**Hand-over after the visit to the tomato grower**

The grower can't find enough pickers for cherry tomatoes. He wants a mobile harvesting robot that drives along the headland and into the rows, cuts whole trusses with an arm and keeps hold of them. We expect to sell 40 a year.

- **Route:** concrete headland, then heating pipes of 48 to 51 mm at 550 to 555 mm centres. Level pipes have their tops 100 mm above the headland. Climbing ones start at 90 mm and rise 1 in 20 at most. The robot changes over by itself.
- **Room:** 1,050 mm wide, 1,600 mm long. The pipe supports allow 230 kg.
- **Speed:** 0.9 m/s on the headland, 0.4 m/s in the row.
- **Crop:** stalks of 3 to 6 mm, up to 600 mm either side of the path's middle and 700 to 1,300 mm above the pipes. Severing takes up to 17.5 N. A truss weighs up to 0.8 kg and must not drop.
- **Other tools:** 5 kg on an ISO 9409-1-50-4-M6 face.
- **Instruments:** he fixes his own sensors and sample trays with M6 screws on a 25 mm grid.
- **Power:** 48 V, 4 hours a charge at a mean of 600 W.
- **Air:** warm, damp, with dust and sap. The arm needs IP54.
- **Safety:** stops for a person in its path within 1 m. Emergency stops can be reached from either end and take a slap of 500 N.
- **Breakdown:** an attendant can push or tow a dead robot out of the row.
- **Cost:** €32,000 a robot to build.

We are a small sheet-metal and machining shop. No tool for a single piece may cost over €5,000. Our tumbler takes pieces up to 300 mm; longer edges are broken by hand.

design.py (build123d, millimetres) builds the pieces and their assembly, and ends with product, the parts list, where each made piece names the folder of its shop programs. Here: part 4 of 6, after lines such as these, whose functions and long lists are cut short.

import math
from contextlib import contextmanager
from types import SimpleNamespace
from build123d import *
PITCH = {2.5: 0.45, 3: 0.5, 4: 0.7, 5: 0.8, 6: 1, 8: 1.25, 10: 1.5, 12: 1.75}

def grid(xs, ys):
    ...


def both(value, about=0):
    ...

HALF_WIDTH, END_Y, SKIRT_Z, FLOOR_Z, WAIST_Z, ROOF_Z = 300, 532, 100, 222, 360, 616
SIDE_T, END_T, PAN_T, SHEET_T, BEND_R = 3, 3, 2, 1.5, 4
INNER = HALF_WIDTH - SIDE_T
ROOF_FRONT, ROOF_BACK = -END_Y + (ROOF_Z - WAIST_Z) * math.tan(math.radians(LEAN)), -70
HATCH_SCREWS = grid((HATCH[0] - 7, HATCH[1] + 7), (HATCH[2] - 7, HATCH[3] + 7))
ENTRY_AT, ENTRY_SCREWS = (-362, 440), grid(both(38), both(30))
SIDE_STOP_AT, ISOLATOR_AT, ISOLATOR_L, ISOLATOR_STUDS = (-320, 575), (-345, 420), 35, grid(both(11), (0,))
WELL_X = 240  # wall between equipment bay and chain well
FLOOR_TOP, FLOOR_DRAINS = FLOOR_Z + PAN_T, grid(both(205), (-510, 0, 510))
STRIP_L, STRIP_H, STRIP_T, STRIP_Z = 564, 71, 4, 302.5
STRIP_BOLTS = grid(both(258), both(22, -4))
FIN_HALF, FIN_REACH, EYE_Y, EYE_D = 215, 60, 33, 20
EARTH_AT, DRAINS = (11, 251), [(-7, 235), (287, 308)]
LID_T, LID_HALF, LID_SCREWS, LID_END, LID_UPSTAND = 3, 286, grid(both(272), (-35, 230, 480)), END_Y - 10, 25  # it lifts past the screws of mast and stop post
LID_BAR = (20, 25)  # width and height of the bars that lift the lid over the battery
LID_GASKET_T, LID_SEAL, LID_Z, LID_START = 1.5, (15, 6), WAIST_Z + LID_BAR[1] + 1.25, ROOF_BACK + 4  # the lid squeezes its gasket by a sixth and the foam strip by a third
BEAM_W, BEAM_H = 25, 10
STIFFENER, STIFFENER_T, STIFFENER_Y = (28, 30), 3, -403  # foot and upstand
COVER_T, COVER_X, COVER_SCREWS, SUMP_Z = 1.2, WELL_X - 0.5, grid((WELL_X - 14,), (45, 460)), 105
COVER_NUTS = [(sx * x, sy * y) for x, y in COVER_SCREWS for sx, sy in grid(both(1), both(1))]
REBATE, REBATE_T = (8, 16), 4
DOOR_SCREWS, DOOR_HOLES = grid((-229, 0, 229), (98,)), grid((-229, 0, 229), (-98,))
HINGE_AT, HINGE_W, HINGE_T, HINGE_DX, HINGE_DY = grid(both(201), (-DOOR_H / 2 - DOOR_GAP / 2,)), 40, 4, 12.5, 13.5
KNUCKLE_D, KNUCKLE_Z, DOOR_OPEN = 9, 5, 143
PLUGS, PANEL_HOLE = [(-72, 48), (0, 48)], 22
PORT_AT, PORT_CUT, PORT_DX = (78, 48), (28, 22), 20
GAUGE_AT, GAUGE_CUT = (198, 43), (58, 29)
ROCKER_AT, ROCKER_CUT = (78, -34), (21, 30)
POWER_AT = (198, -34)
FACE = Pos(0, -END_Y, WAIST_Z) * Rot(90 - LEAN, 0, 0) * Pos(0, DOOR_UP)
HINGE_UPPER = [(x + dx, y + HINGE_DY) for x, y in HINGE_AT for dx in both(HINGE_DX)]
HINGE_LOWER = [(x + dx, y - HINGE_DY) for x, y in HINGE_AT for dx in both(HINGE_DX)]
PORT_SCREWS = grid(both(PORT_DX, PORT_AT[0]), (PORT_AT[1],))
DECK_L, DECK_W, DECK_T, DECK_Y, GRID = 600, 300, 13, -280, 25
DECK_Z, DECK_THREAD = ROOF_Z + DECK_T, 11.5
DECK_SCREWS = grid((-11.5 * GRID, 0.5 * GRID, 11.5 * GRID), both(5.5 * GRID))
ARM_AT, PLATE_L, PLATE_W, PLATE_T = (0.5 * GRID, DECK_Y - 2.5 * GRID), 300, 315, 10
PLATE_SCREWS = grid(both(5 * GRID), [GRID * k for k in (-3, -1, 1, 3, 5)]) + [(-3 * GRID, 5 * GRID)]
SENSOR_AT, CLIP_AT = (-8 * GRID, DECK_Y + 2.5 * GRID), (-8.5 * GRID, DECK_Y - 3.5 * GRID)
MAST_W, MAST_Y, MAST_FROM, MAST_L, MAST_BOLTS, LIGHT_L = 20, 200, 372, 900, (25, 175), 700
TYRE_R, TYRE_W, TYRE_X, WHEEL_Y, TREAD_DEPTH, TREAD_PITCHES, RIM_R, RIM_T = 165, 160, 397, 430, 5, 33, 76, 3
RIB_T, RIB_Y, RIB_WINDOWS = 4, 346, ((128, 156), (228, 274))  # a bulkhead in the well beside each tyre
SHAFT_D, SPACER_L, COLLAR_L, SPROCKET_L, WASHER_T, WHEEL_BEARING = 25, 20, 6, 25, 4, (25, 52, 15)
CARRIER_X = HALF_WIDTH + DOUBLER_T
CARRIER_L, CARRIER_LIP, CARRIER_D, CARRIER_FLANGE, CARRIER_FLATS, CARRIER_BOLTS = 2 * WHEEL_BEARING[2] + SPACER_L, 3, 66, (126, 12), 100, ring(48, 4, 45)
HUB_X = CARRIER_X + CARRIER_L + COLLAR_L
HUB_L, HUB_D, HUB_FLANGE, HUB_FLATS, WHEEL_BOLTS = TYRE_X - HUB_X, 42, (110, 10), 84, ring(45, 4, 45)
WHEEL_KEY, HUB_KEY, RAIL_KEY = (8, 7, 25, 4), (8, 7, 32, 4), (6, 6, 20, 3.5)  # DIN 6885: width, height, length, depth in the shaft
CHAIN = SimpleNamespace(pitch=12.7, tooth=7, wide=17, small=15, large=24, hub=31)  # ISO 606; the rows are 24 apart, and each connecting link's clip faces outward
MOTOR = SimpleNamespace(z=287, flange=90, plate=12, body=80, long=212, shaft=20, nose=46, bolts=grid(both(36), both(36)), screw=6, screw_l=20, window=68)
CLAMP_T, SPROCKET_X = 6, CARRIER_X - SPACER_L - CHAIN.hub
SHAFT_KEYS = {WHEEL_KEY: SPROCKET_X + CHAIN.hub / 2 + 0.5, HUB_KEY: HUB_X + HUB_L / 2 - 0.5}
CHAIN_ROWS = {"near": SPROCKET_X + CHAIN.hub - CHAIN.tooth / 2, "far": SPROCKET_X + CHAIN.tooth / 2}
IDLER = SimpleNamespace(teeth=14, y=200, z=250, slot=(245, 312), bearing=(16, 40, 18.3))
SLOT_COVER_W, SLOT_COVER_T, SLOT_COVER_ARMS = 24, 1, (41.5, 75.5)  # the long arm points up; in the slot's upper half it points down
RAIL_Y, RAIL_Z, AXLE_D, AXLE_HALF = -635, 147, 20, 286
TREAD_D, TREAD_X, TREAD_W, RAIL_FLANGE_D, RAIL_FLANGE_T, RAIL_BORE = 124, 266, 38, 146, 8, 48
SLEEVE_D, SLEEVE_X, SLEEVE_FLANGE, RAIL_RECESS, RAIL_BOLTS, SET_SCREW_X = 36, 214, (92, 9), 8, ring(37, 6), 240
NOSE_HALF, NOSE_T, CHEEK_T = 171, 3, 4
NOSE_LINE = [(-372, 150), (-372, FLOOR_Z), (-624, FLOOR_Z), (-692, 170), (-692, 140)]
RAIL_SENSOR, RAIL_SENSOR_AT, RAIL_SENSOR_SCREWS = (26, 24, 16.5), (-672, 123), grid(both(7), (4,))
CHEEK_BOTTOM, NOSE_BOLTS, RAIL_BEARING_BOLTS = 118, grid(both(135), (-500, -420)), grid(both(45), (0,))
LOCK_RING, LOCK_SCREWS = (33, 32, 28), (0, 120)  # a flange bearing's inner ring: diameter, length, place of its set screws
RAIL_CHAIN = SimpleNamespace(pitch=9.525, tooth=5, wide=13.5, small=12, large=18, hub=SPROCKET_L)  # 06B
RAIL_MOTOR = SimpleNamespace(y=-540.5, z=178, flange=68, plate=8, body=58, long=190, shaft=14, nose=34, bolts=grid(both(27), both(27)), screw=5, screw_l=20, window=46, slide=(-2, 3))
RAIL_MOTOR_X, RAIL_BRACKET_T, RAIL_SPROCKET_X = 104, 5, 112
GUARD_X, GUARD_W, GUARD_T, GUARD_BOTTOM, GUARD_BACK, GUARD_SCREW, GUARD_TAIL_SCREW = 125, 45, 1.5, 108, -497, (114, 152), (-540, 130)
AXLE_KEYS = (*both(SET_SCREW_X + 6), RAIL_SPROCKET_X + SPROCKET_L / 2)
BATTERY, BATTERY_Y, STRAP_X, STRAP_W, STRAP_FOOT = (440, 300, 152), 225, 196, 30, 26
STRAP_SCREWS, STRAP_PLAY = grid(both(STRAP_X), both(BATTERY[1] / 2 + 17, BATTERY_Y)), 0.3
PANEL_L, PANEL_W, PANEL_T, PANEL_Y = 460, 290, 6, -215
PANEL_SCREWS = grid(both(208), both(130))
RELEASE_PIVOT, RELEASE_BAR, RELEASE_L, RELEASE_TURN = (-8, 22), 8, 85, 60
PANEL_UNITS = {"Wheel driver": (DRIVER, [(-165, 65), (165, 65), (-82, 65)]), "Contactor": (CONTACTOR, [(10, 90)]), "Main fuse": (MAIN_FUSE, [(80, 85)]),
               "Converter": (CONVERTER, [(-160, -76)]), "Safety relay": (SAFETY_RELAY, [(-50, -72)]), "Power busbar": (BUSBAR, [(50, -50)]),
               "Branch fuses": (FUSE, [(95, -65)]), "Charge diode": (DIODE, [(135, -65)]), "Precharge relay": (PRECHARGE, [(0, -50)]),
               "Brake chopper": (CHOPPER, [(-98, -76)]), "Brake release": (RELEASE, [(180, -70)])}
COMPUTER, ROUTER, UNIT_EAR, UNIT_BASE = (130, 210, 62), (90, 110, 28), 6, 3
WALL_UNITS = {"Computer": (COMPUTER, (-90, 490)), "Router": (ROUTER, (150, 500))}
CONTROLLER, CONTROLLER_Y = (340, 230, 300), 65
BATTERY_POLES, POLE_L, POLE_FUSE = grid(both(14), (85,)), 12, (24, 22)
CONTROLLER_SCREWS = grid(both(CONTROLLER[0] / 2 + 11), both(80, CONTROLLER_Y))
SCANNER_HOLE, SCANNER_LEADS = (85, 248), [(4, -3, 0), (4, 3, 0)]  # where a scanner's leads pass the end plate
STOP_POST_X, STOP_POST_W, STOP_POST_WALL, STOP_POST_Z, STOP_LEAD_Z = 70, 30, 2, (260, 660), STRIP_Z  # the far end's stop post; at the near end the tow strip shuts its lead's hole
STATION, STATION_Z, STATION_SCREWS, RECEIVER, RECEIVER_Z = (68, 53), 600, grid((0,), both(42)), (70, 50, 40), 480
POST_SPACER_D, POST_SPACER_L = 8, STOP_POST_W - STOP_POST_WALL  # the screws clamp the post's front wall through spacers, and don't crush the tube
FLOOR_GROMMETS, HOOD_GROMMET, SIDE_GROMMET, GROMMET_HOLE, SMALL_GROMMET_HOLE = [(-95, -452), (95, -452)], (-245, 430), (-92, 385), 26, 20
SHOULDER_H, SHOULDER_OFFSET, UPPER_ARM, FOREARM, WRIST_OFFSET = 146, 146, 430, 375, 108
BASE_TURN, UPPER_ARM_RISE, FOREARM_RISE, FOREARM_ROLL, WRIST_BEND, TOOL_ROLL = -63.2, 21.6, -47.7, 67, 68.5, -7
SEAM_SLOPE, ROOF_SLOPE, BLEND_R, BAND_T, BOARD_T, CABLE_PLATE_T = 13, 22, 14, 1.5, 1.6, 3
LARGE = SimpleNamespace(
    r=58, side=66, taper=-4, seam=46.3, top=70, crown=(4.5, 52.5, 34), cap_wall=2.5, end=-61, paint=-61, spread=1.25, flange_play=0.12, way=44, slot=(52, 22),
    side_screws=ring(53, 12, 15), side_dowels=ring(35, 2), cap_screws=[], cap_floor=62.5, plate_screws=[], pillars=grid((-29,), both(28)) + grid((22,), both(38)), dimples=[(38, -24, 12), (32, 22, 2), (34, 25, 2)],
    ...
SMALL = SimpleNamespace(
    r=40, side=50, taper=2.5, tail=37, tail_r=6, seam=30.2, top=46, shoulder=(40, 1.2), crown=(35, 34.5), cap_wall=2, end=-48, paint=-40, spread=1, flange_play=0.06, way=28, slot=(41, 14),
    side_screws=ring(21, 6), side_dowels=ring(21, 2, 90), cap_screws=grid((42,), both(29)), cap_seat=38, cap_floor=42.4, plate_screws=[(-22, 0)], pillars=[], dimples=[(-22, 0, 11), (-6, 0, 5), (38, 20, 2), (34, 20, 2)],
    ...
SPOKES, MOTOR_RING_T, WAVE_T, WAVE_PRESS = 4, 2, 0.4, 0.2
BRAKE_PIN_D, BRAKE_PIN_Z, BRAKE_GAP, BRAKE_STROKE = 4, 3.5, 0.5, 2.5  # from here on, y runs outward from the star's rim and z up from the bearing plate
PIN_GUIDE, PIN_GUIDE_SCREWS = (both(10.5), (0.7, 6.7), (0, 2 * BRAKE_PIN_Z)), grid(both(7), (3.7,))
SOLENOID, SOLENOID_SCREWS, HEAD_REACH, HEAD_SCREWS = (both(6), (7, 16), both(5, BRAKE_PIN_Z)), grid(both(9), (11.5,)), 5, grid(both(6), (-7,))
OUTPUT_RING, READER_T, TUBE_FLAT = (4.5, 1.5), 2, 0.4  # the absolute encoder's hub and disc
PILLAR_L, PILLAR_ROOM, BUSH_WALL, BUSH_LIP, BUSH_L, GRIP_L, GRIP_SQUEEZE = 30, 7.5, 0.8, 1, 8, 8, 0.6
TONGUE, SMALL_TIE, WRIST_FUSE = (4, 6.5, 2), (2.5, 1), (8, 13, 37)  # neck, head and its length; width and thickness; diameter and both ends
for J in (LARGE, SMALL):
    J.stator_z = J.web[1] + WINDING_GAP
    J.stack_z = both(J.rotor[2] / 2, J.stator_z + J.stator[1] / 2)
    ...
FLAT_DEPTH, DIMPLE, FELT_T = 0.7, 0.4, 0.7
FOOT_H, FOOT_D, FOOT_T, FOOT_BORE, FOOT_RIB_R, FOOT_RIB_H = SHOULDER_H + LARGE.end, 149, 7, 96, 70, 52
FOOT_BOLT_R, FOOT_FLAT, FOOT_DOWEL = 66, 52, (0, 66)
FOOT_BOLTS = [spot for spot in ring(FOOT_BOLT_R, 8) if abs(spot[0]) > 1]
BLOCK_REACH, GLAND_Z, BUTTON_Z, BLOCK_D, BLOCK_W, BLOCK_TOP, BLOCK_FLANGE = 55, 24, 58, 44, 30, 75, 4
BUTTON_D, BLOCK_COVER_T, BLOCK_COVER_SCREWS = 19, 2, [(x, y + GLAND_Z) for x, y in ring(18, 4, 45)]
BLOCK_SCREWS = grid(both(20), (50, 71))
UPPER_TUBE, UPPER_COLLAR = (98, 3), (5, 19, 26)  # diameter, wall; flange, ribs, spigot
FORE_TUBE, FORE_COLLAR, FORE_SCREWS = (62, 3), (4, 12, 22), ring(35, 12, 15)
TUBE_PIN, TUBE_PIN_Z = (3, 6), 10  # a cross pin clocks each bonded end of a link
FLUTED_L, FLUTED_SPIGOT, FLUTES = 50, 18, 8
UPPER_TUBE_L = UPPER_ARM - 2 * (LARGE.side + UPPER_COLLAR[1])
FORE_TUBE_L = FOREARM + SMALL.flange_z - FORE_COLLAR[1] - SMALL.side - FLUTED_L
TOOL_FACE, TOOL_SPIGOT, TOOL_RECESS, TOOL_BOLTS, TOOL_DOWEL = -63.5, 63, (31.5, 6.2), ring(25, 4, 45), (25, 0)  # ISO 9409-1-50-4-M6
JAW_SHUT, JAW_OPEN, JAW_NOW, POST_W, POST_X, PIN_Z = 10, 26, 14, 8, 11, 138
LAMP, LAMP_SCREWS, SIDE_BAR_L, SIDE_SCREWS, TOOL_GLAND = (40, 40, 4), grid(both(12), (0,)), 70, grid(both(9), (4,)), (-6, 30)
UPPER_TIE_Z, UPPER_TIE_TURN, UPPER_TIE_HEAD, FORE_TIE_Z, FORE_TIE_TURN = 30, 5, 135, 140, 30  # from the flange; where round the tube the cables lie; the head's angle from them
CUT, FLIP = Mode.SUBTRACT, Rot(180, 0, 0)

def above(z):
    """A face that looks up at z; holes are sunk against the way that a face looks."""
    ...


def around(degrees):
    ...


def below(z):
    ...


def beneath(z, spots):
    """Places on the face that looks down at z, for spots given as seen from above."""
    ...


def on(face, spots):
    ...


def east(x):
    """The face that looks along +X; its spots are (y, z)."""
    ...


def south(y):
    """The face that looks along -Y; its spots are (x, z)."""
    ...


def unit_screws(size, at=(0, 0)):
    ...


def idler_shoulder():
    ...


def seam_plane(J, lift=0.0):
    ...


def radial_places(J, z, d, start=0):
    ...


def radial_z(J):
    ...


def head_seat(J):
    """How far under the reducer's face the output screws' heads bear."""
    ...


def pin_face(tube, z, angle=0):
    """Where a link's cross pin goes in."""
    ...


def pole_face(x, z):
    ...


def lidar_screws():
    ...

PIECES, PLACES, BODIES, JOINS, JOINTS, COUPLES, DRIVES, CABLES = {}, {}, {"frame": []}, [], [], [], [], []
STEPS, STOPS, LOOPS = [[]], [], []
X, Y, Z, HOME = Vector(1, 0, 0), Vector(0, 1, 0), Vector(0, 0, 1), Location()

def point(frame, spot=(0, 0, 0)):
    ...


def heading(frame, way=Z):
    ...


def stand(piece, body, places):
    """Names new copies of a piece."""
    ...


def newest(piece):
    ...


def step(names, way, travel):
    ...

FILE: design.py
def put(piece, body, places, way=Z, travel=60, joins=()):
    """Fits copies, each from the given way in its own frame, and joins each to the (copy, kind) given."""
    names = stand(piece, body, places if isinstance(places, list) else [places])
    ways = [heading(place, way) for place in PLACES[piece][-len(names):]]
    for direction in sorted({tuple(w) for w in ways}):
        step([name for name, w in zip(names, ways) if tuple(w) == direction], list(direction), travel)
    JOINS.extend([name, other, kind] for name in names for other, kind in joins)
    return names if isinstance(places, list) else names[0]


def put_unit(parts, way, travel):
    """Fits the (piece, body, place) parts of one bought unit together."""
    names = [stand(piece, body, [place])[0] for piece, body, place in parts]
    step(names, way, travel)
    return names


def wind(piece, body, place, how, joins=()):
    name = stand(piece, body, [place])[0]
    STEPS[-1].append({"put": [name], "in_place": how})
    JOINS.extend([name, other, kind] for other, kind in joins)
    return name


@contextmanager
def aside(group, way=None, travel=0, path=None):
    """What is fitted inside is built as a group first."""
    STEPS.append([])
    yield
    steps = STEPS.pop()
    STEPS[-1] += [{"group": group, "steps": steps}, {"put": ["@" + group], **({"path": path} if path else {"from": list(way), "travel": travel})}]


def screws(kind, d, length, body, places):
    """Cap and countersunk screws are of class 12.9. All that have no lock nut, set screws too, go in with thread locker."""
    piece = f"{kind} M{d}x{length}"
    PIECES[piece] = {"bought": f"{SCREW_STANDARD[kind]} M{d}x{length}", "finish": {BUTTON: "stainless steel", PAN: "stainless steel", BLACK_BOLT: "blackened steel"}.get(kind, "zinc steel")}
    return put(piece, body, places, travel=length + 2)


def brought(*onward):
    """The last step's piece has a longer way: these moves follow, from its place outward."""
    last = STEPS[-1][-1]
    way, travel = last.pop("from"), last.pop("travel")
    last["path"] = [[round(travel * value, 3) for value in way], *map(list, onward)]


def screws_singly(kind, d, length, body, places, onward=None):
    for place in places:
        screws(kind, d, length, body, [place])
        if onward:
            brought(*onward(place.position))


def nuts(d, body, places, onward=None):
    PIECES[f"Lock nut M{d}"] = {"bought": f"ISO10511 M{d}"}
    for place in places:
        put(f"Lock nut M{d}", body, place, travel=d + 6)
        if onward:
            brought(*onward(place.position))


def washer_bolts(length, seats, *onward, black=False):
    put("Washer M8", "frame", seats, Z, 5)
    brought(*onward)
    screws(BLACK_BOLT if black else BOLT, 8, length, "frame", [seat * above(1.6) for seat in seats])
    brought(*onward)


def through_door(at):
    """The way out of the equipment bay: through the door's opening, or up where the lid goes."""
    return [(0, math.copysign(440, at.Y) - at.Y, 0), (0, 0, 240), (0, math.copysign(140, at.Y), 0)]


def clinch(d, sheet, places, body="frame"):
    PIECES[f"Clinch nut M{d}"] = {"bought": f"CLINCH M{d}"}
    return put(f"Clinch nut M{d}", body, places, travel=6, joins=[(sheet, "press")])


def ball_bearing(size, place, fixed, turning, way, travel):
    """Outer and inner ring. All are of the sealed kind, 2RS, under their plain numbers"""
    return put_unit([(f"Bearing {size} outer", fixed, place), (f"Bearing {size} inner", turning, place)], heading(place, way), travel)


def hinge(name, parent, child, frame, limits=None, way=Z, **more):
    JOINTS.append({"name": name, "type": "hinge", "on": parent, "moves": child, "at": point(frame), "axis": heading(frame, way), **({"range": limits} if limits else {}), **more})


def key_place(frame, d, key, z):
    return frame * east(d / 2 - key[3]) * Pos(0, z)


def set_screw_place(frame, shaft_d, z, length):
    return frame * south(-shaft_d / 2 - length) * Pos(0, z)


SCREW_STANDARD = {"Cap screw": "ISO4762", "Button screw": "ISO7380", "Pan screw": "ISO7045", "Countersunk screw": "ISO10642", "Hexagon bolt": "ISO4017", "Black bolt": "ISO4017", "Set screw": "ISO4026"}
CAP, BUTTON, PAN, SUNK, BOLT, BLACK_BOLT, GRUB = SCREW_STANDARD
LEFT_SIDE, RIGHT_SIDE, FLOOR, LID = east(-HALF_WIDTH), east(INNER), above(FLOOR_TOP), above(LID_Z + LID_T)
BACK_WALL, PANEL, STOP_POST = south(ROOF_BACK - SHEET_T), FLOOR * Pos(0, PANEL_Y, PANEL_T), Pos(STOP_POST_X, END_Y + STOP_POST_W / 2)
STATION_FACE, RECEIVER_FACE = (STOP_POST * around(180) * south(-STOP_POST_W / 2) * Pos(0, z) for z in (STATION_Z, RECEIVER_Z))
SCANNER_WAY = south(-END_Y) * Pos(*SCANNER_HOLE)
HOOD_WAY, SIDE_WAY, POST_WAY = BACK_WALL * Pos(*HOOD_GROMMET), east(HALF_WIDTH) * Pos(*SIDE_GROMMET), south(END_Y - END_T) * Pos(STOP_POST_X, STOP_LEAD_Z)


def fit_frame():
    """MIG-welded, then powder-coated as one."""
    pan = put("Floor pan", "frame", HOME)
    clinch(5, pan, beneath(WAIST_Z - PAN_T, LID_SCREWS))
    clinch(6, pan, beneath(FLOOR_Z, STRAP_SCREWS))
    clinch(5, pan, on(FLOOR, COVER_NUTS))
    put("Motor doubler", "frame", [side * east(WELL_X) for side in (HOME, around(180))], Z, 60, [(pan, "weld")])
    put("Floor stiffener", "frame", [HOME, around(180)], Z, 150, [(pan, "weld")])
    ends = put("End plate", "frame", [HOME, around(180)], -Y, 40, [(pan, "weld")])
    put("Stop post", "frame", STOP_POST, Y, 10, [(ends[1], "weld")])
    put("Far tow eye", "frame", around(180) * Pos(0, -END_Y, STRIP_Z + STRIP_H / 2 - 2 * STRIP_T), -Y, 10, [(ends[1], "weld")])
    with aside("hood", Z, 20):
        hood = put("Hood", "frame", HOME)
        put("Door frame", "frame", FACE * above(-SHEET_T - REBATE_T), X, 600, [(hood, "weld")])
        put("Deck beam", "frame", [Pos(0, DECK_Y + y, ROOF_Z - SHEET_T - BEAM_H) for y in both(5.5 * GRID)], X, 600, [(hood, "weld")])
        for size, at in WALL_UNITS.values():
            clinch(4, hood, [place * above(-SHEET_T) * FLIP for place in on(BACK_WALL, unit_screws(size, at))])
    for piece, place, sign in (("Left side", LEFT_SIDE, -1), ("Right side", RIGHT_SIDE, 1)):
        ribs = [put(rib, "frame", Pos(0, y, 0) * around(90 - 90 * sign) * south(RIB_T / 2), X, 60, [(pan, "weld")]) for rib, y in zip(("Near well rib", "Far well rib"), both(RIB_Y))]
        side = put(piece, "frame", place, sign * Z, 10, [(other, "weld") for other in (pan, hood, *ends, *ribs)])
        put("Bearing doubler", "frame", on(around(90 - 90 * sign) * east(HALF_WIDTH), grid(both(WHEEL_Y), (TYRE_R,))), Z, 10, [(side, "weld")])
    strip_face = south(-END_Y) * Pos(0, STRIP_Z)
    with aside("tow strip", -Y, 10):
        strip = put("Tow strip", "frame", strip_face)
        fin_place = Pos(0, -END_Y - STRIP_T, STRIP_Z + STRIP_H / 2 - STRIP_T - 1)
        fin = put("Tow fin", "frame", fin_place, -Y, 10, [(strip, "weld")])
        put("Tow eye", "frame", fin_place * Pos(0, -EYE_Y, STRIP_T), Z, 10, [(fin, "weld")])
    seats = on(strip_face * above(STRIP_T), STRIP_BOLTS)
    washer_bolts(20, seats, black=True)
    nuts(8, "frame", [seat * above(-STRIP_T - END_T) * FLIP for seat in seats])
    earths = [end * south(-END_Y) * Pos(*EARTH_AT) for end in (HOME, around(180))]
    washer_bolts(16, earths)
    nuts(8, "frame", [seat * above(-END_T) * FLIP for seat in earths], through_door)


def fit_release(place):
    """With the door let down, this lever opens all three travel brakes by wire, so that a dead robot can be pushed or towed; its switch keeps the drives off."""
    pair = put_unit([("Brake release", "frame", place), ("Brake release lever", "brake release", place)], heading(place), 100)
    hinge("brake release", "frame", "brake release", place * Pos(0, *RELEASE_PIVOT), [0, RELEASE_TURN], X, holds_by=pair)
    STOPS.extend({"joint": "brake release", "at": angle, "between": pair} for angle in (0, RELEASE_TURN))


def fit_electrics():
    with aside("electrics panel", path=[[0, 0, 2], [0, 440, 0], [0, 0, 420]]):
        put("Electrics panel", "frame", PANEL * above(-PANEL_T))
        for piece, (size, spots) in PANEL_UNITS.items():
            if piece == "Brake release":
                fit_release(PANEL * Pos(*spots[0]))
            else:
                put(piece, "frame", on(PANEL, spots), Z, 100)
            screws(CAP, 4, 8, "frame", on(PANEL * above(UNIT_BASE), [spot for at in spots for spot in unit_screws(size, at)]))
    screws(BUTTON, 5, 8, "frame", beneath(FLOOR_Z, [(x, y + PANEL_Y) for x, y in PANEL_SCREWS]))
    for piece, (size, at) in WALL_UNITS.items():
        STEPS[-1].append({"put": stand(piece, "frame", on(BACK_WALL, [at])), "from": [0, -1, 0], "travel": 480})
        screws_singly(CAP, 4, 8, "frame", on(BACK_WALL * above(UNIT_BASE), unit_screws(size, at)))
    put("Floor grommet", "frame", on(FLOOR, FLOOR_GROMMETS), Z, 8, [("Floor pan-1", "snap")])
    for piece, place, wall in (("Hood grommet", HOOD_WAY, "Hood-1"), ("Side grommet", SIDE_WAY, "Right side-1"), ("Post grommet", POST_WAY, "End plate-2"),
                               ("Scanner grommet", SCANNER_WAY, "End plate-1"), ("Scanner grommet", around(180) * SCANNER_WAY, "End plate-2")):
        put(piece, "frame", place, Z, 8, [(wall, "snap")])


def fit_tyre_corner(body, corner, near):
    """corner: z points outward along the shaft."""
    wide = WHEEL_BEARING[2]
    with aside(body + " carrier", heading(corner), 50):
        carrier = put("Bearing carrier", "frame", corner * above(CARRIER_X))
        outboard = ball_bearing(6205, corner * above(CARRIER_X + CARRIER_L - wide), "frame", body, -Z, CARRIER_L + 2)
        put("Bearing spacer", body, corner * above(CARRIER_X + wide), -Z, 40)
        inboard = ball_bearing(6205, corner * above(CARRIER_X), "frame", body, -Z, wide + 2)
        shaft = put("Tyre shaft", body, corner, Z, 100)
        for outer, inner in (inboard, outboard):
            JOINS.extend([[outer, carrier, "press"], [inner, shaft, "press"]])
    screws_singly(BUTTON, 8, 16, "frame", [corner * place for place in beneath(HALF_WIDTH, CARRIER_BOLTS)], lambda at: [heading(corner, -8 * Z), (0, 0, SKIRT_Z - FLOOR_Z)])
    put("Bearing spacer", body, corner * above(CARRIER_X - SPACER_L), -Z, SPACER_L + CHAIN.hub + 3)
    brought((0, 0, SKIRT_Z - FLOOR_Z))
    for key, z in SHAFT_KEYS.items():
        put("Key {}x{}x{}".format(*key), body, key_place(corner, SHAFT_D, key, z), Z, 70)
    sprocket = put("Tyre sprocket", body, corner * (above(SPROCKET_X) if near else above(SPROCKET_X + CHAIN.hub) * FLIP), -Z if near else Z, CHAIN.hub + 5)
    put("Tyre hub", body, corner * above(HUB_X), Z, 40)
    ends = [corner * below(SPROCKET_X), corner * above(TYRE_X)]
    put("End washer", body, ends, Z, 8)
    screws(BOLT, 8, 20, body, [end * above(WASHER_T) for end in ends])
    tyre, rim = put_unit([("Tyre", body, corner * above(TYRE_X)), ("Rim", body, corner * above(TYRE_X))], heading(corner), 100)
    screws(BOLT, 10, 16, body, on(corner * above(TYRE_X + RIM_T), WHEEL_BOLTS))
    hinge(body, "frame", body, Pos(point(corner * above(CARRIER_X + CARRIER_L / 2))), way=X)
    return sprocket, tyre


def fit_gearmotor(name, piece, motor, face, sprocket_piece, chain, sprocket_z, path):
    """face: the gearmotor's flange, z along its shaft."""
    with aside(name + " gearmotor", path=path):
        case, shaft = put_unit([(piece, "frame", face), (piece + " shaft", name, face)], heading(face), 10)
        sprocket = put(sprocket_piece, name, face * above(sprocket_z), Z, 40)
        screws(GRUB, 6, 6, name, [set_screw_place(face, motor.shaft, sprocket_z + chain.hub / 2, 6)])
    screws_singly(CAP, motor.screw, motor.screw_l, "frame", [face * place for place in beneath(-motor.plate, motor.bolts)],
                  lambda at: [(0, math.copysign(12, at.Y - face.position.Y), 0), path[-1]])
    hinge(name, "frame", name, Pos(point(face)), way=X)
    return case, shaft, sprocket


def fit_idler(body, frame):
    """frame: z runs across the well, from the axle's end at its shoulder."""
    wheel, sign, y = frame * above(idler_shoulder() + IDLER.bearing[2] / 2), math.copysign(1, frame.position.X), frame.position.Y
    with aside(body, -Z, IDLER.z):
        axle = put("Idler axle", "frame", frame)
        race, sprocket = put_unit([("Chain idler ring", "frame", wheel), ("Chain idler", body, wheel)], heading(frame), 60)
        JOINS.append([race, axle, "press"])
        put("Idler spacer", "frame", wheel * above(IDLER.bearing[2] / 2), Z, 40)
        for x, way in ((WELL_X, -Z), (INNER - SLOT_COVER_T, Z)):
            put("Slot cover", "frame", Pos(0, y, IDLER.z) * around(90 - 90 * sign) * Rot(0, 90, 0) * above(x), way, 5)
    washer_bolts(16, [Pos(sign * HALF_WIDTH, y, IDLER.z) * Rot(0, 90 * sign, 0)])
    washer_bolts(16, [Pos(sign * (WELL_X - PAN_T), y, IDLER.z) * Rot(0, -90 * sign, 0)], (0, 0, FACE.position.Z - IDLER.z), (0, 2 * y, 0))
    hinge(body, "frame", body, Pos(point(wheel)), way=X)
    return sprocket


TYRE_LOOP = [(0, MOTOR.z, CHAIN.small), (WHEEL_Y, TYRE_R, CHAIN.large), (IDLER.y, IDLER.z, IDLER.teeth)]
RAIL_LOOP = [(RAIL_MOTOR.y, RAIL_MOTOR.z, RAIL_CHAIN.small), (RAIL_Y, RAIL_Z, RAIL_CHAIN.large)]
WHEELS = []


def fit_side(side, sign):
    outward = around(90 - 90 * sign) * Rot(0, 90, 0)
    face = Pos(0, 0, MOTOR.z) * outward * above(WELL_X - PAN_T)
    drive = side + " drive"
    case, shaft, small = fit_gearmotor(drive, "Tyre gearmotor", MOTOR, face, "Twin sprocket", CHAIN, SPROCKET_X - WELL_X + PAN_T, [[-sign * (MOTOR.nose + 4), 0, 0], [0, 0, 400]])
    DRIVES.append({"joint": drive, "by": [case, shaft], "rated": 43, "peak": 110, "speed": 600, "brake": True})
    for end, y in (("near", -WHEEL_Y), ("far", WHEEL_Y)):
        body = f"{side} {end} tyre"
        large, tyre = fit_tyre_corner(body, Pos(0, y, TYRE_R) * outward, end == "near")
        idler = fit_idler(f"{side} {end} idler", Pos(0, math.copysign(IDLER.y, y), IDLER.z) * outward * (below(INNER - SLOT_COVER_T) if end == "near" else above(WELL_X + SLOT_COVER_T)))
        chain = wind("Tyre chain", "frame", Pos(sign * CHAIN_ROWS[end], 0, 0) * around(180 * (y < 0)) * east(0), "wound")  # laid on open and closed with its link
        COUPLES.extend({"follows": follower, "drive": drive, "between": [wheel, small], "belt": chain} for follower, wheel in ((body, large), (f"{side} {end} idler", idler)))
        WHEELS.append([body, tyre])


def fit_well_covers():
    """With the robot on its tyres or on the rails, each cover drops a little, comes inward off the pipe and goes down; on the floor it slides out between the tyres."""
    for well in (HOME, around(180)):
        for piece, end in (("Well cover", 1), ("Mirrored well cover", -1)):
            put(piece, "frame", well, -Z, 12)
            brought(heading(well, -47 * X), (0, 0, 13 - SUMP_Z), heading(well, -10 * X), heading(well, -264 * end * Y), heading(well, 330 * X))
    screws(BUTTON, 5, 8, "frame", beneath(FLOOR_Z - COVER_T, COVER_NUTS))


def fit_rail_axle(body, unit, driven):
    axle_frame = unit * Pos(0, RAIL_Y, RAIL_Z) * Rot(0, 90, 0)
    ends = [axle_frame, axle_frame * FLIP]
    with aside(body + " unit", -Z, 160):
        housing = put("Axle housing", "frame", unit)
        for x, way in ((NOSE_HALF - CHEEK_T, Z), (-NOSE_HALF, -Z)):
            put("Axle cheek", "frame", unit * east(x), way, 10, [(housing, "weld")])
        put("Scanner plate", "frame", unit, -Y, 10, [(housing, "weld")])
        put("Lidar", "frame", unit, -Y, 80)
        screws(BUTTON, 3, 8, "frame", [unit * place * above(NOSE_T) for place in lidar_screws()])
        if driven:
            clinch(5, housing, [place * above(-NOSE_T) * FLIP for place in on(south(NOSE_LINE[-1][0]), [GUARD_SCREW])])
            put("Rail motor bracket", "frame", east(RAIL_MOTOR_X), -Y, 110, [(housing, "weld")])
            face = Pos(RAIL_MOTOR_X, RAIL_MOTOR.y, RAIL_MOTOR.z) * Rot(0, 90, 0)
            put("Rail motor clamp", "frame", face * above(RAIL_BRACKET_T), X, 110)
            case, shaft, small = fit_gearmotor("rail drive", "Rail gearmotor", RAIL_MOTOR, face, "Rail motor sprocket", RAIL_CHAIN, RAIL_SPROCKET_X - RAIL_MOTOR_X, [[-RAIL_MOTOR.nose - 4, 0, 0], [0, 0, -110]])
            DRIVES.append({"joint": "rail drive", "by": [case, shaft], "rated": 14, "peak": 40, "speed": 720, "brake": True})
        with aside(body + " shaft", -Z, 80):
            put("Rail axle", body, axle_frame)
            if driven:
                put("Key 6x6x20", body, key_place(axle_frame, AXLE_D, RAIL_KEY, AXLE_KEYS[2]), Z, 10)
                large = put("Rail axle sprocket", body, axle_frame * above(RAIL_SPROCKET_X), Z, 180)
                screws(GRUB, 6, 6, body, [set_screw_place(axle_frame, AXLE_D, AXLE_KEYS[2], 6)])
        for end in ends:
            seat = end * above(NOSE_HALF) * around(-90)
            put_unit([("Rail bearing", "frame", seat), ("Rail bearing ring", body, seat * above(1))], heading(end), 120)
            screws(GRUB, 5, 6, body, [set_screw_place(seat * around(angle), AXLE_D, 1 + LOCK_RING[2], 6) for angle in LOCK_SCREWS])
            screws(BOLT, 10, 30, "frame", on(seat * above(11), RAIL_BEARING_BOLTS))
            nuts(10, "frame", [seat * place * around(30) for place in beneath(-CHEEK_T, RAIL_BEARING_BOLTS)], lambda at: [(0, 0, -60)])
            put("Key 6x6x20", body, key_place(end, AXLE_D, RAIL_KEY, AXLE_KEYS[1]), Z, 10)
            put("Rail hub", body, end, Z, 75)
            put("End washer", body, end * above(AXLE_HALF), Z, 8)
            screws(BOLT, 8, 20, body, [end * above(AXLE_HALF + WASHER_T)])
            screws(GRUB, 6, 8, body, [set_screw_place(end, AXLE_D, SET_SCREW_X, 8)])
            put("Rail wheel", body, end * above(TREAD_X), Z, 16)
            screws(BOLT, 6, 45, body, on(end * above(TREAD_X + TREAD_W + RAIL_FLANGE_T), RAIL_BOLTS))
        if driven:
            chain = wind("Rail chain", "frame", east(RAIL_SPROCKET_X + SPROCKET_L - RAIL_CHAIN.tooth / 2), "wound")
            COUPLES.append({"follows": body, "drive": "rail drive", "between": [large, small], "belt": chain})
            for sensor in (east(NOSE_HALF - CHEEK_T) * Pos(*RAIL_SENSOR_AT) * below(0), east(CHEEK_T - NOSE_HALF) * Pos(*RAIL_SENSOR_AT)):
                put("Rail sensor", "frame", sensor, -Y, 40)
                screws_singly(CAP, 3, 16, "frame", on(sensor * above(RAIL_SENSOR[2] - 4), RAIL_SENSOR_SCREWS), lambda at: [(math.copysign(5, -at.X), 0, 0), (0, 0, -50)])
    for spots, length, seat in ((NOSE_BOLTS[::2], 16, FLOOR), (NOSE_BOLTS[1::2], 20, FLOOR * above(STIFFENER_T))):
        screws(BOLT, 8, length, "frame", [unit * place for place in beneath(FLOOR_Z - NOSE_T, spots)])
        nuts(8, "frame", on(unit * seat, spots), through_door)
    if driven:
        put("Chain guard", "frame", Pos(GUARD_X, 0, 0), -Z, 110)
        screws(BUTTON, 5, 8, "frame", on(south(NOSE_LINE[-1][0] - GUARD_T), [GUARD_SCREW]) + [east(GUARD_X - GUARD_W / 2) * Pos(*GUARD_TAIL_SCREW) * FLIP])
    hinge(body, "frame", body, Pos(point(axle_frame)), way=X)


def fit_side_controls():
    """The stop button's nut and the isolator come in through the door's opening."""
    stop, isolator = east(HALF_WIDTH) * Pos(*SIDE_STOP_AT), east(INNER) * Pos(*ISOLATOR_AT)
    put("Stop button", "frame", stop, Z, 40)
    for piece, place, way in (("Panel nut", stop * below(-SIDE_T), Z), ("Battery isolator", isolator, -Z)):
        put(piece, "frame", place, way, 70)
        brought((0, 0, FACE.position.Z - place.position.Z), (0, -300, 0))
    put("Panel nut", "frame", isolator * above(SIDE_T), Z, 40)


def fit_stop_post():
    put("Post plug", "frame", STOP_POST * above(STOP_POST_Z[1]), Z, 15, [("Stop post-1", "press")])
    put_unit([("Stop station", "frame", STATION_FACE), ("Stop station knob", "frame", STATION_FACE * above(STATION[1]))], heading(STATION_FACE), 20)
    put("Stop receiver", "frame", RECEIVER_FACE, Z, 20)
    for d, face, spots in ((5, STATION_FACE, STATION_SCREWS), (4, RECEIVER_FACE, unit_screws(RECEIVER))):
        put(f"Post spacer M{d}", "frame", [face * place for place in beneath(-STOP_POST_WALL, spots)], Z, POST_SPACER_L + 2)
        screws(BUTTON, d, 40, "frame", on(face * above(UNIT_BASE), spots))
        nuts(d, "frame", [face * place for place in beneath(-STOP_POST_W, spots)])


def fit_battery():
    """Battery, lid and controller go in after mast and stop post, and come out the same way."""
    bed = FLOOR * Pos(0, BATTERY_Y)
    with aside("battery", Z, 450):
        put("Battery", "frame", bed)
        put("Pole fuse", "frame", bed * pole_face(*BATTERY_POLES[1]), Z, 15)
    put("Battery strap", "frame", [bed * around(angle) * Pos(STRAP_X, 0) for angle in (0, 180)], Z, 400)
    screws(BUTTON, 6, 8, "frame", on(FLOOR * above(PAN_T), STRAP_SCREWS))
    put("Lid bar", "frame", [Pos(x, 0, WAIST_Z) for x in both(LID_SCREWS[-1][0])], Y, 10, [("Floor pan-1", "glue")])
    brought((0, 0, 320))
    put("Lid end bar", "frame", above(WAIST_Z), Z, 320, [("End plate-2", "glue")])
    put("Lid gasket", "frame", above(WAIST_Z + LID_BAR[1]), Z, 320, [(bar, "glue") for bar in ("Lid bar-1", "Lid bar-2", "Lid end bar-1")])
    with aside("lid", Z, 320):
        lid = put("Battery lid", "frame", above(LID_Z))
        clinch(5, lid, beneath(LID_Z, CONTROLLER_SCREWS))
    screws(BUTTON, 5, 35, "frame", on(LID, LID_SCREWS))
    put("Arm controller", "frame", LID * Pos(0, CONTROLLER_Y), Z, 280)
    screws_singly(BUTTON, 5, 10, "frame", on(LID * above(UNIT_BASE), CONTROLLER_SCREWS))

def fit_covers():
    put("Lid seal", "frame", south(ROOF_BACK + LID_SEAL[1]) * Pos(0, LID_Z + LID_UPSTAND), Y, 320, [("Hood-1", "glue")])
    fit_side_controls()
    for place, way, heads in ((LEFT_SIDE * above(-SHEET_T), -Z, beneath(0, HATCH_SCREWS)), (east(HALF_WIDTH), Z, on(above(SHEET_T), HATCH_SCREWS))):
        put("Side hatch", "frame", place, way, 10)
        screws(PAN, 3, 6, "frame", [place * head for head in heads])
    entry = LEFT_SIDE * Pos(*ENTRY_AT) * FLIP
    put("Cable entry", "frame", entry, Z, 10)
    screws(PAN, 3, 8, "frame", on(entry * above(4), ENTRY_SCREWS))


def fit_door():
    """Three screws hold it shut; without them it is let down onto the tow fin."""
    with aside("door", heading(FACE), 50):
        door = put("Door", "door", FACE * above(-SHEET_T))
        clinch(5, door, [FACE * place for place in beneath(-SHEET_T, HINGE_UPPER)], "door")
        for place in on(FACE, HINGE_AT):
            put_unit([("Door hinge", "frame", place), ("Door hinge leaf", "door", place)], heading(FACE), 10)
        screws(PAN, 5, 8, "door", on(FACE * above(HINGE_T), HINGE_UPPER))
        put("Blanking plug", "door", on(FACE, PLUGS), Z, 12, [(door, "snap")])
        put("Charge gauge", "door", FACE * Pos(*GAUGE_AT), Z, 20, [(door, "snap")])
        switch, _ = put_unit([(piece, "door", FACE * Pos(*ROCKER_AT)) for piece in ("Light switch", "Light switch rocker")], heading(FACE), 26)
        JOINS.append([switch, door, "snap"])
        put("Charging port", "door", FACE * Pos(*PORT_AT), Z, 26)
        screws(PAN, 3, 10, "door", on(FACE * above(3), PORT_SCREWS))
        nuts(3, "door", [FACE * place for place in beneath(-SHEET_T, PORT_SCREWS)])
        put("Power button", "door", FACE * Pos(*POWER_AT), Z, 34)
        put("Panel nut", "door", FACE * Pos(*POWER_AT, -SHEET_T) * FLIP, Z, 34)
    screws(PAN, 5, 12, "frame", on(FACE * above(HINGE_T), HINGE_LOWER))
    undone = {f"door screw {k + 1}": 12 * 360 for k in range(len(DOOR_SCREWS))}
    for (name, turns), place in zip(undone.items(), on(FACE, DOOR_SCREWS)):
        screws(PAN, 4, 8, name, [place])
        hinge(name, "frame", name, place, [0, turns], type="screw", pitch=PITCH[4], comes_out=True)
    hinge("door", "frame", "door", FACE * Pos(0, HINGE_AT[0][1], KNUCKLE_Z), [0, DOOR_OPEN], X, after=undone, holds_by="hand")
    STOPS.extend({"joint": "door", "at": angle, "between": [door, other]} for angle, other in ((0, "Door frame-1"), (DOOR_OPEN, "Tow fin-1")))


ARM_BASE = Pos(*ARM_AT, DECK_Z + PLATE_T)


def fit_deck():
    put("Deck", "frame", Pos(0, DECK_Y, ROOF_Z), Z, 60)
    screws(CAP, 6, 20, "frame", on(Pos(0, DECK_Y, DECK_Z - 6.5), DECK_SCREWS))
    plate = put("Arm plate", "frame", ARM_BASE * above(-PLATE_T), Z, 40)
    screws(CAP, 6, 20, "frame", on(ARM_BASE, PLATE_SCREWS))
    put("Dowel 5x16", "frame", ARM_BASE * Pos(*FOOT_DOWEL, -PLATE_T), Z, 20, [(plate, "press")])
    put("Light sensor", "frame", Pos(*SENSOR_AT, DECK_Z), Z, 40)
    put("Cable clip", "frame", Pos(*CLIP_AT, DECK_Z) * around(180), Z, 40)
    screws(BUTTON, 6, 12, "frame", on(Pos(*SENSOR_AT, DECK_Z + UNIT_BASE), grid(both(1.5 * GRID), (0,))) + [Pos(*CLIP_AT, DECK_Z + 2)])
    mast_place = Pos(HALF_WIDTH + MAST_W / 2, MAST_Y, MAST_FROM)
    with aside("mast", X, 10):
        mast = put("Light mast", "frame", mast_place)
        for z in MAST_BOLTS[::-1]:
            put("Slot nut", "frame", mast_place * above(z) * around(180), -Z, z + 10)
    screws(BUTTON, 5, 8, "frame", [RIGHT_SIDE * place for place in beneath(0, [(MAST_Y, MAST_FROM + z) for z in MAST_BOLTS])])
    put("Light strip", "frame", mast_place * south(-MAST_W / 2) * Pos(0, MAST_L - LIGHT_L - 5), Z, 5, [(mast, "glue")])


# The frames of the arm: each joint's housing, and its output
SQUARE, TUBE_TURN = Rot(0, 90, 0), around(205)  # a centre tube's flat looks toward the low side of the seam
HOUSING_1, OUTPUT_1 = ARM_BASE * above(SHOULDER_H) * around(BASE_TURN - 90), ARM_BASE * above(SHOULDER_H)
OUTPUT_2 = HOUSING_1 * east(SHOULDER_OFFSET) * around(22.5)
HOUSING_2 = HOUSING_1 * Pos(SHOULDER_OFFSET, 0, 0) * SQUARE * around(90 + UPPER_ARM_RISE)
HOUSING_3, OUTPUT_3 = HOUSING_2 * Pos(UPPER_ARM, 0, 0) * around(180), HOUSING_2 * Pos(UPPER_ARM, 0, 0) * around(FOREARM_RISE - UPPER_ARM_RISE + 90)
HOUSING_4 = OUTPUT_3 * around(-90) * above(-SHOULDER_OFFSET) * Rot(0, -90, 0)
OUTPUT_4 = HOUSING_4 * around(FOREARM_ROLL)
HOUSING_5 = OUTPUT_4 * above(-FOREARM) * SQUARE * around(180)
HOUSING_6 = HOUSING_5 * around(WRIST_BEND) * above(-WRIST_OFFSET) * SQUARE * around(180)
OUTPUT_5, OUTPUT_6 = HOUSING_6 * east(WRIST_OFFSET) * around(22.5), HOUSING_6 * around(TOOL_ROLL)
TOOL = OUTPUT_6 * above(TOOL_FACE) * FLIP
ARM = [
    SimpleNamespace(name="base", J=LARGE, at=HOUSING_1, out=OUTPUT_1, link="turret", other="frame", housing="Base housing", flange="Arm foot", limits=both(360, -BASE_TURN)),
    SimpleNamespace(name="shoulder", J=LARGE, at=HOUSING_2, out=OUTPUT_2, link="upper arm", other="turret", housing="Arm housing", flange="Large output flange", limits=both(175, 90 - UPPER_ARM_RISE)),
    SimpleNamespace(name="elbow", J=LARGE, at=HOUSING_3, out=OUTPUT_3, link="upper arm", other="elbow link", housing="Arm housing", flange="Large output flange", limits=both(175, UPPER_ARM_RISE - FOREARM_RISE)),
    SimpleNamespace(name="forearm roll", J=SMALL, at=HOUSING_4, out=OUTPUT_4, link="elbow link", other="forearm", housing="Wrist housing", flange="Forearm flange", limits=both(360, -FOREARM_ROLL)),
    SimpleNamespace(name="wrist pitch", J=SMALL, at=HOUSING_5, out=OUTPUT_5, link="forearm", other="wrist", housing="Wrist housing", flange="Wrist flange", limits=both(360, -WRIST_BEND)),
    SimpleNamespace(name="tool roll", J=SMALL, at=HOUSING_6, out=OUTPUT_6, link="wrist", other="tool", housing="Hand housing", flange="Tool flange", limits=both(360, -TOOL_ROLL))]


def size_name(J):
    return "Large" if J is LARGE else "Small"


def fit_brake(axis, rotor):
    """The slip clutch with its star, the incremental encoder, and the solenoid with its pin's guide."""
    J, at, link, size = axis.J, axis.at, axis.link, size_name(axis.J)
    slipping, sliding, brake = axis.name + " brake star", axis.name + " brake pin", at * J.brake_at
    put(f"{size} clutch hub", rotor, at * above(J.clutch_z), Z, 50)
    star = put(f"{size} brake star", slipping, at * above(J.star_z), Z, 50)
    washer = put(f"{size} clutch washer", rotor, at * above(J.star_z + J.star[2]), Z, 50)
    springs = [("clutch spring", J.spring_z + k * J.spring[2]) for k in range(J.springs)]
    for piece, z in (*springs, ("motor encoder ring", J.motor_ring_z), ("circlip", J.motor_ring_z + MOTOR_RING_T)):
        put(f"{size} {piece}", rotor, at * above(z), Z, 50)
    hinge(slipping, rotor, slipping, at * above(J.star_z + J.star[2] / 2), holds_by=[washer, star])
    with aside(sliding, heading(at), 50):
        pair = put_unit([("Brake solenoid", link, brake), ("Brake pin", sliding, brake)], heading(at), 10)
        put("Pin guide", link, brake, -Y, 8)
    hinge(sliding, link, sliding, brake * Pos(0, PIN_GUIDE_SCREWS[0][1], BRAKE_PIN_Z), [0, BRAKE_STROKE], -Y, type="slide", holds_by=pair)
    STOPS.extend({"joint": sliding, "at": end, "between": pair} for end in (0, BRAKE_STROKE))
    screws(BUTTON, 3, 12 if J is LARGE else 10, link, on(brake * above(PIN_GUIDE[2][1]), PIN_GUIDE_SCREWS))
    put("Encoder head", link, at * J.head_at, Z, 50)
    screws(CAP, 2.5, 6 if J is LARGE else 5, link, on(brake * above(2), SOLENOID_SCREWS) + on(at * J.head_at * above(2), HEAD_SCREWS))


def fit_board(axis):
    """The servo board, whose leads are plugged in before it goes down, and the absolute encoder over it, whose ring is locked last, from the side."""
    J, at, link, size = axis.J, axis.at, axis.link, size_name(axis.J)
    put(f"Standoff {J.posts[0]}", link, on(at * above(J.plate_top), J.post_spots), Z, 50)
    if J.pillars:
        put(f"Standoff {PILLAR_L}", link, on(at * above(J.plate_top), J.pillars), Z, 50)
    put(f"{size} servo board", link, at * above(J.board_z), Z, 40)
    hub = at * TUBE_TURN * above(J.output_ring_z)
    put(f"{size} output encoder ring", axis.other, hub, Z, 20)
    put(f"Standoff {J.posts[1]}", link, on(at * above(J.board_z + BOARD_T), J.post_spots), Z, 30)
    reader = at * above(J.cable_plate_z - READER_T)
    with aside(axis.name + " cable plate", heading(at), 20):
        carrier = put(f"{size} cable plate", link, at * above(J.cable_plate_z))
        guide = ball_bearing(6802 if J is LARGE else 6800, reader, link, axis.other, -Z, 6)
        JOINS.append([guide[0], carrier, "glue"])
        put(f"{size} output encoder", link, reader, -Z, 5, [(carrier, "glue")])
    screws(CAP, 3, 8, link, on(at * above(J.cable_plate_top), J.post_spots))
    screws(GRUB, 3, 4, axis.other, [set_screw_place(hub * around(90), J.guide[0] - 2 * TUBE_FLAT, OUTPUT_RING[0] / 2, 4)])
    if axis is not ARM[-1]:
        fit_cable_way(axis, carrier)


def fit_cable_way(axis, carrier):
    """What guards and holds the through cable at the centre tube's mouth. At the elbow its cores get fewer, behind a fuse."""
    J, size, top = axis.J, size_name(axis.J), axis.at * above(axis.J.cable_plate_top)
    put(f"{size} tube bush", axis.other, axis.at * above(J.tube_z[1]), Z, BUSH_L + 3, [(newest(f"{size} centre tube"), "glue")])
    held = [carrier]
    if axis.name == "elbow":
        held.append(put("Wrist fuse", axis.link, top * east(0) * Pos(0, WRIST_FUSE[0] / 2), Y, 10))
    wind("Fuse tie" if held[1:] else f"{size} bundle tie", axis.link, top * Pos(J.tie_x, 0), "tied", [(other, "tie") for other in held])


def fit_joint(axis):
    """Builds one joint in its housing; returns the housing. In service, motor and reducer are changed as a whole joint."""
    J, at, out, link, rotor = axis.J, axis.at, axis.out, axis.link, axis.name + " rotor"
    size, number, deep = size_name(J), 6805 if J is LARGE else 6803, J.top - J.end
    housing = put(axis.housing, link, at)
    stator = put(f"{size} stator", link, at * above(J.stator_z), Z, deep, [(housing, "glue")])
    with aside(rotor, heading(at), deep):
        shaft = put(f"{size} rotor shaft", rotor, at)
        magnets = put(f"{size} rotor", rotor, at * above(J.stack_z[0]), Z, 50, [(shaft, "glue")])
        front, back = (ball_bearing(number, at * above(z), link, rotor, way, 50) for z, way in zip(J.bearing_z, (-Z, Z)))
    JOINS.extend([[front[0], housing, "glue"], [front[1], shaft, "press"], [back[1], shaft, "press"]])
    put(f"{size} preload spring", link, at * above(J.bearing_z[1] + J.bearing[2]), Z, deep)
    put(f"{size} bearing plate", link, at, Z, deep)
    screws(CAP, 3, J.plate_t + 6, link, on(at * above(J.plate_top), J.plate_bolts))
    fixed_spline, spline, cam = put_unit([(f"{size} reducer", link, at), (f"{size} reducer output", axis.other, out), (f"{size} wave generator", rotor, at)], heading(at, -Z), 45)
    JOINS.append([cam, shaft, "glue"])
    screws(CAP, *J.ring_screw, link, [at * place for place in beneath(J.ring[0], J.ring_screws)])
    put(f"{size} shaft seal", axis.other, out * above(J.seal_z), -Z, 15, [(spline, "press")])
    if J is LARGE:
        put("Gap seal", link, at * above(J.end - FELT_T), -Z, 5, [(housing, "glue")])
    with aside(axis.name + " output", heading(at, -Z), deep):
        flange = put(axis.flange, axis.other, ARM_BASE if axis.flange == "Arm foot" else out)
        tube = put(f"{size} centre tube", axis.other, at * TUBE_TURN, Z, 20, [(flange, "glue")])
        if axis is not ARM[-1]:
            put(f"{size} cable grip", axis.other, out * above(J.tube_z[0]), -Z, GRIP_L + 6, [(tube, "press")])
    screws(CAP, *J.out_screw, axis.other, [out * place for place in beneath(J.end - head_seat(J), J.out_screws)])
    carried = axis.name in ("base", "shoulder")  # here the housing is what moves
    gap = at * above(J.end + J.out_l / 2)
    hinge(axis.name, *((axis.other, link) if carried else (link, axis.other)), gap, list(axis.limits))
    hinge(rotor, link, rotor, at)
    fit_brake(axis, rotor)
    fit_board(axis)
    COUPLES.append({"follows": rotor, "drive": axis.name, "ratio": -J.ratio if carried else J.ratio, "between": [cam, fixed_spline if carried else spline], "unit": True})
    DRIVES.append({"joint": axis.name, "by": [stator, magnets], "rated": J.torque[0], "peak": J.torque[1], "speed": 180, "brake": True})
    return housing


def pin_link(body, tube, sizes, length):
    """Both cross pins go in while the bond is wet."""
    start = PLACES[tube.rpartition("-")[0]][0]
    put("Dowel 3x6", body, [start * pin_face(sizes, z) * above(-TUBE_PIN[1]) for z in (TUBE_PIN_Z, length - TUBE_PIN_Z)], Z, 10, [(tube, "press")])


def side_dowels(axis, housing):
    put("Dowel 5x12", axis.link, on(axis.at * east(axis.J.side - 6), axis.J.side_dowels), Z, 10, [(housing, "press")])


def radial_screws(axis):
    J = axis.J
    screws(SUNK, *J.radial, axis.other, [axis.out * place * above(-0.3) for place in radial_places(J, radial_z(J), J.collar_d)])


def fit_arm():
    base, shoulder, elbow, roll, pitch, hand = ARM
    block_face = ARM_BASE * south(-FOOT_FLAT)
    with aside("base joint", Z, 40):
        housings = [fit_joint(base)]
        put("Connector block", "frame", block_face, Z, 30)
        screws(CAP, 3, 10, "frame", on(block_face * above(BLOCK_FLANGE), BLOCK_SCREWS))
        put("Connector cover", "frame", block_face * above(BLOCK_REACH - BLOCK_COVER_T), Z, 10)
        screws(BUTTON, 2.5, 6, "frame", on(block_face * above(BLOCK_REACH), BLOCK_COVER_SCREWS))
        put("Gland M20", "frame", block_face * Pos(0, GLAND_Z, BLOCK_REACH), Z, 12)
        put("Enable button", "frame", block_face * Pos(0, BUTTON_Z, BLOCK_REACH), Z, 34)
    screws_singly(BUTTON, 6, 16, "frame", on(ARM_BASE * above(FOOT_T), FOOT_BOLTS))
    with aside("shoulder joint", heading(HOUSING_2), 20):
        housings.append(fit_joint(shoulder))
        side_dowels(shoulder, housings[-1])
    radial_screws(shoulder)
    wind("Shoulder band", "turret", OUTPUT_2 * around(100), "opened", [(housings[0], "clamp")])
    flanges = [at * east(LARGE.side) for at in (HOUSING_2, HOUSING_3)]
    with aside("upper arm", heading(flanges[0]), 10):
        tube = put("Upper arm tube", "upper arm", flanges[0] * above(UPPER_COLLAR[1]))
        put("Upper arm collar", "upper arm", flanges, -Z, UPPER_COLLAR[2] + 4, [(tube, "glue")])
        pin_link("upper arm", tube, UPPER_TUBE, UPPER_TUBE_L)
    screws_singly(CAP, 4, 12, "upper arm", on(flanges[0] * above(UPPER_COLLAR[0]), LARGE.side_screws))
    with aside("elbow joint", heading(flanges[0]), 10):
        housings.append(fit_joint(elbow))
        side_dowels(elbow, housings[-1])
    seat = flanges[1] * above(UPPER_COLLAR[0])
    screws_singly(CAP, 4, 12, "upper arm", on(seat, LARGE.side_screws), lambda at: [heading(HOME, 2 * (at - seat.position))])  # from the side, between the collar's ribs
    with aside("forearm roll joint", heading(HOUSING_3, -Z), 20):
        housings.append(fit_joint(roll))
        side_dowels(roll, housings[-1])
        adapter = put("Elbow adapter", "elbow link", OUTPUT_3, Z, 10)
        screws(CAP, 4, 12, "elbow link", on(HOUSING_4 * east(SMALL.side + 6), SMALL.side_screws))
    radial_screws(elbow)
    wind("Elbow band", "elbow link", OUTPUT_3 * around(20), "opened", [(adapter, "clamp")])
    collar, fluted = OUTPUT_4 * above(SMALL.flange_z) * FLIP, HOUSING_5 * east(SMALL.side)
    with aside("forearm", heading(collar), 10):
        housings.append(fit_joint(pitch))
        side_dowels(pitch, housings[-1])
        spigot = put("Fluted sleeve", "forearm", fluted, Z, 10)
        screws(CAP, 4, 12, "forearm", on(fluted * above(6), SMALL.side_screws))
        brought(heading(fluted, Z * (FLUTED_L + FLUTED_SPIGOT)))
        fore_tube = put("Forearm tube", "forearm", fluted * above(FLUTED_L), Z, FLUTED_SPIGOT + 4, [(spigot, "glue")])
        put("Forearm collar", "forearm", collar, -Z, FORE_COLLAR[2] + 4, [(fore_tube, "glue")])
        pin_link("forearm", fore_tube, FORE_TUBE, FORE_TUBE_L)
    screws_singly(CAP, 3, 12, "forearm", on(collar * above(FORE_COLLAR[0]), FORE_SCREWS))
    with aside("hand joint", heading(HOUSING_5, -Z), 20):
        housings.append(fit_joint(hand))
    radial_screws(pitch)
    for axis, housing in zip(ARM, housings):
        J, seats = axis.J, axis.at * above(axis.J.cap_floor)
        if J is SMALL:
            wind("Wrist band", axis.link, axis.at, "opened", [(housing, "clamp")])
        put(f"{size_name(J)} cap gasket", axis.link, axis.at * seam_plane(J).location, Rot(0, SEAM_SLOPE, 0).z_axis.direction, 45, [(housing, "glue")])
        put(f"{size_name(J)} cap", axis.link, axis.at, Z, 45)
        for length, spots in ((8, J.plate_screws), (10, J.cap_screws), (12, J.pillars)):
            screws(CAP, 3, length, axis.link, on(seats, spots))
    for z in (UPPER_TIE_Z, UPPER_ARM - 2 * LARGE.side - UPPER_TIE_Z):
        wind("Upper arm tie", "upper arm", flanges[0] * above(z) * around(UPPER_TIE_TURN), "tied", [(tube, "tie")])
    wind("Forearm tie", "forearm", collar * above(FORE_TIE_Z) * around(FORE_TIE_TURN), "tied", [(fore_tube, "tie")])


JAW_RANGE = [JAW_SHUT - JAW_NOW, JAW_OPEN - JAW_NOW]


def fit_tool_lamp(holder, face):
    put(holder, "tool", TOOL)
    put("Tool lamp", "tool", TOOL * face, Z, 10)
    screws(CAP, 3, 8, "tool", [TOOL * face * place for place in beneath(-5, LAMP_SCREWS)])
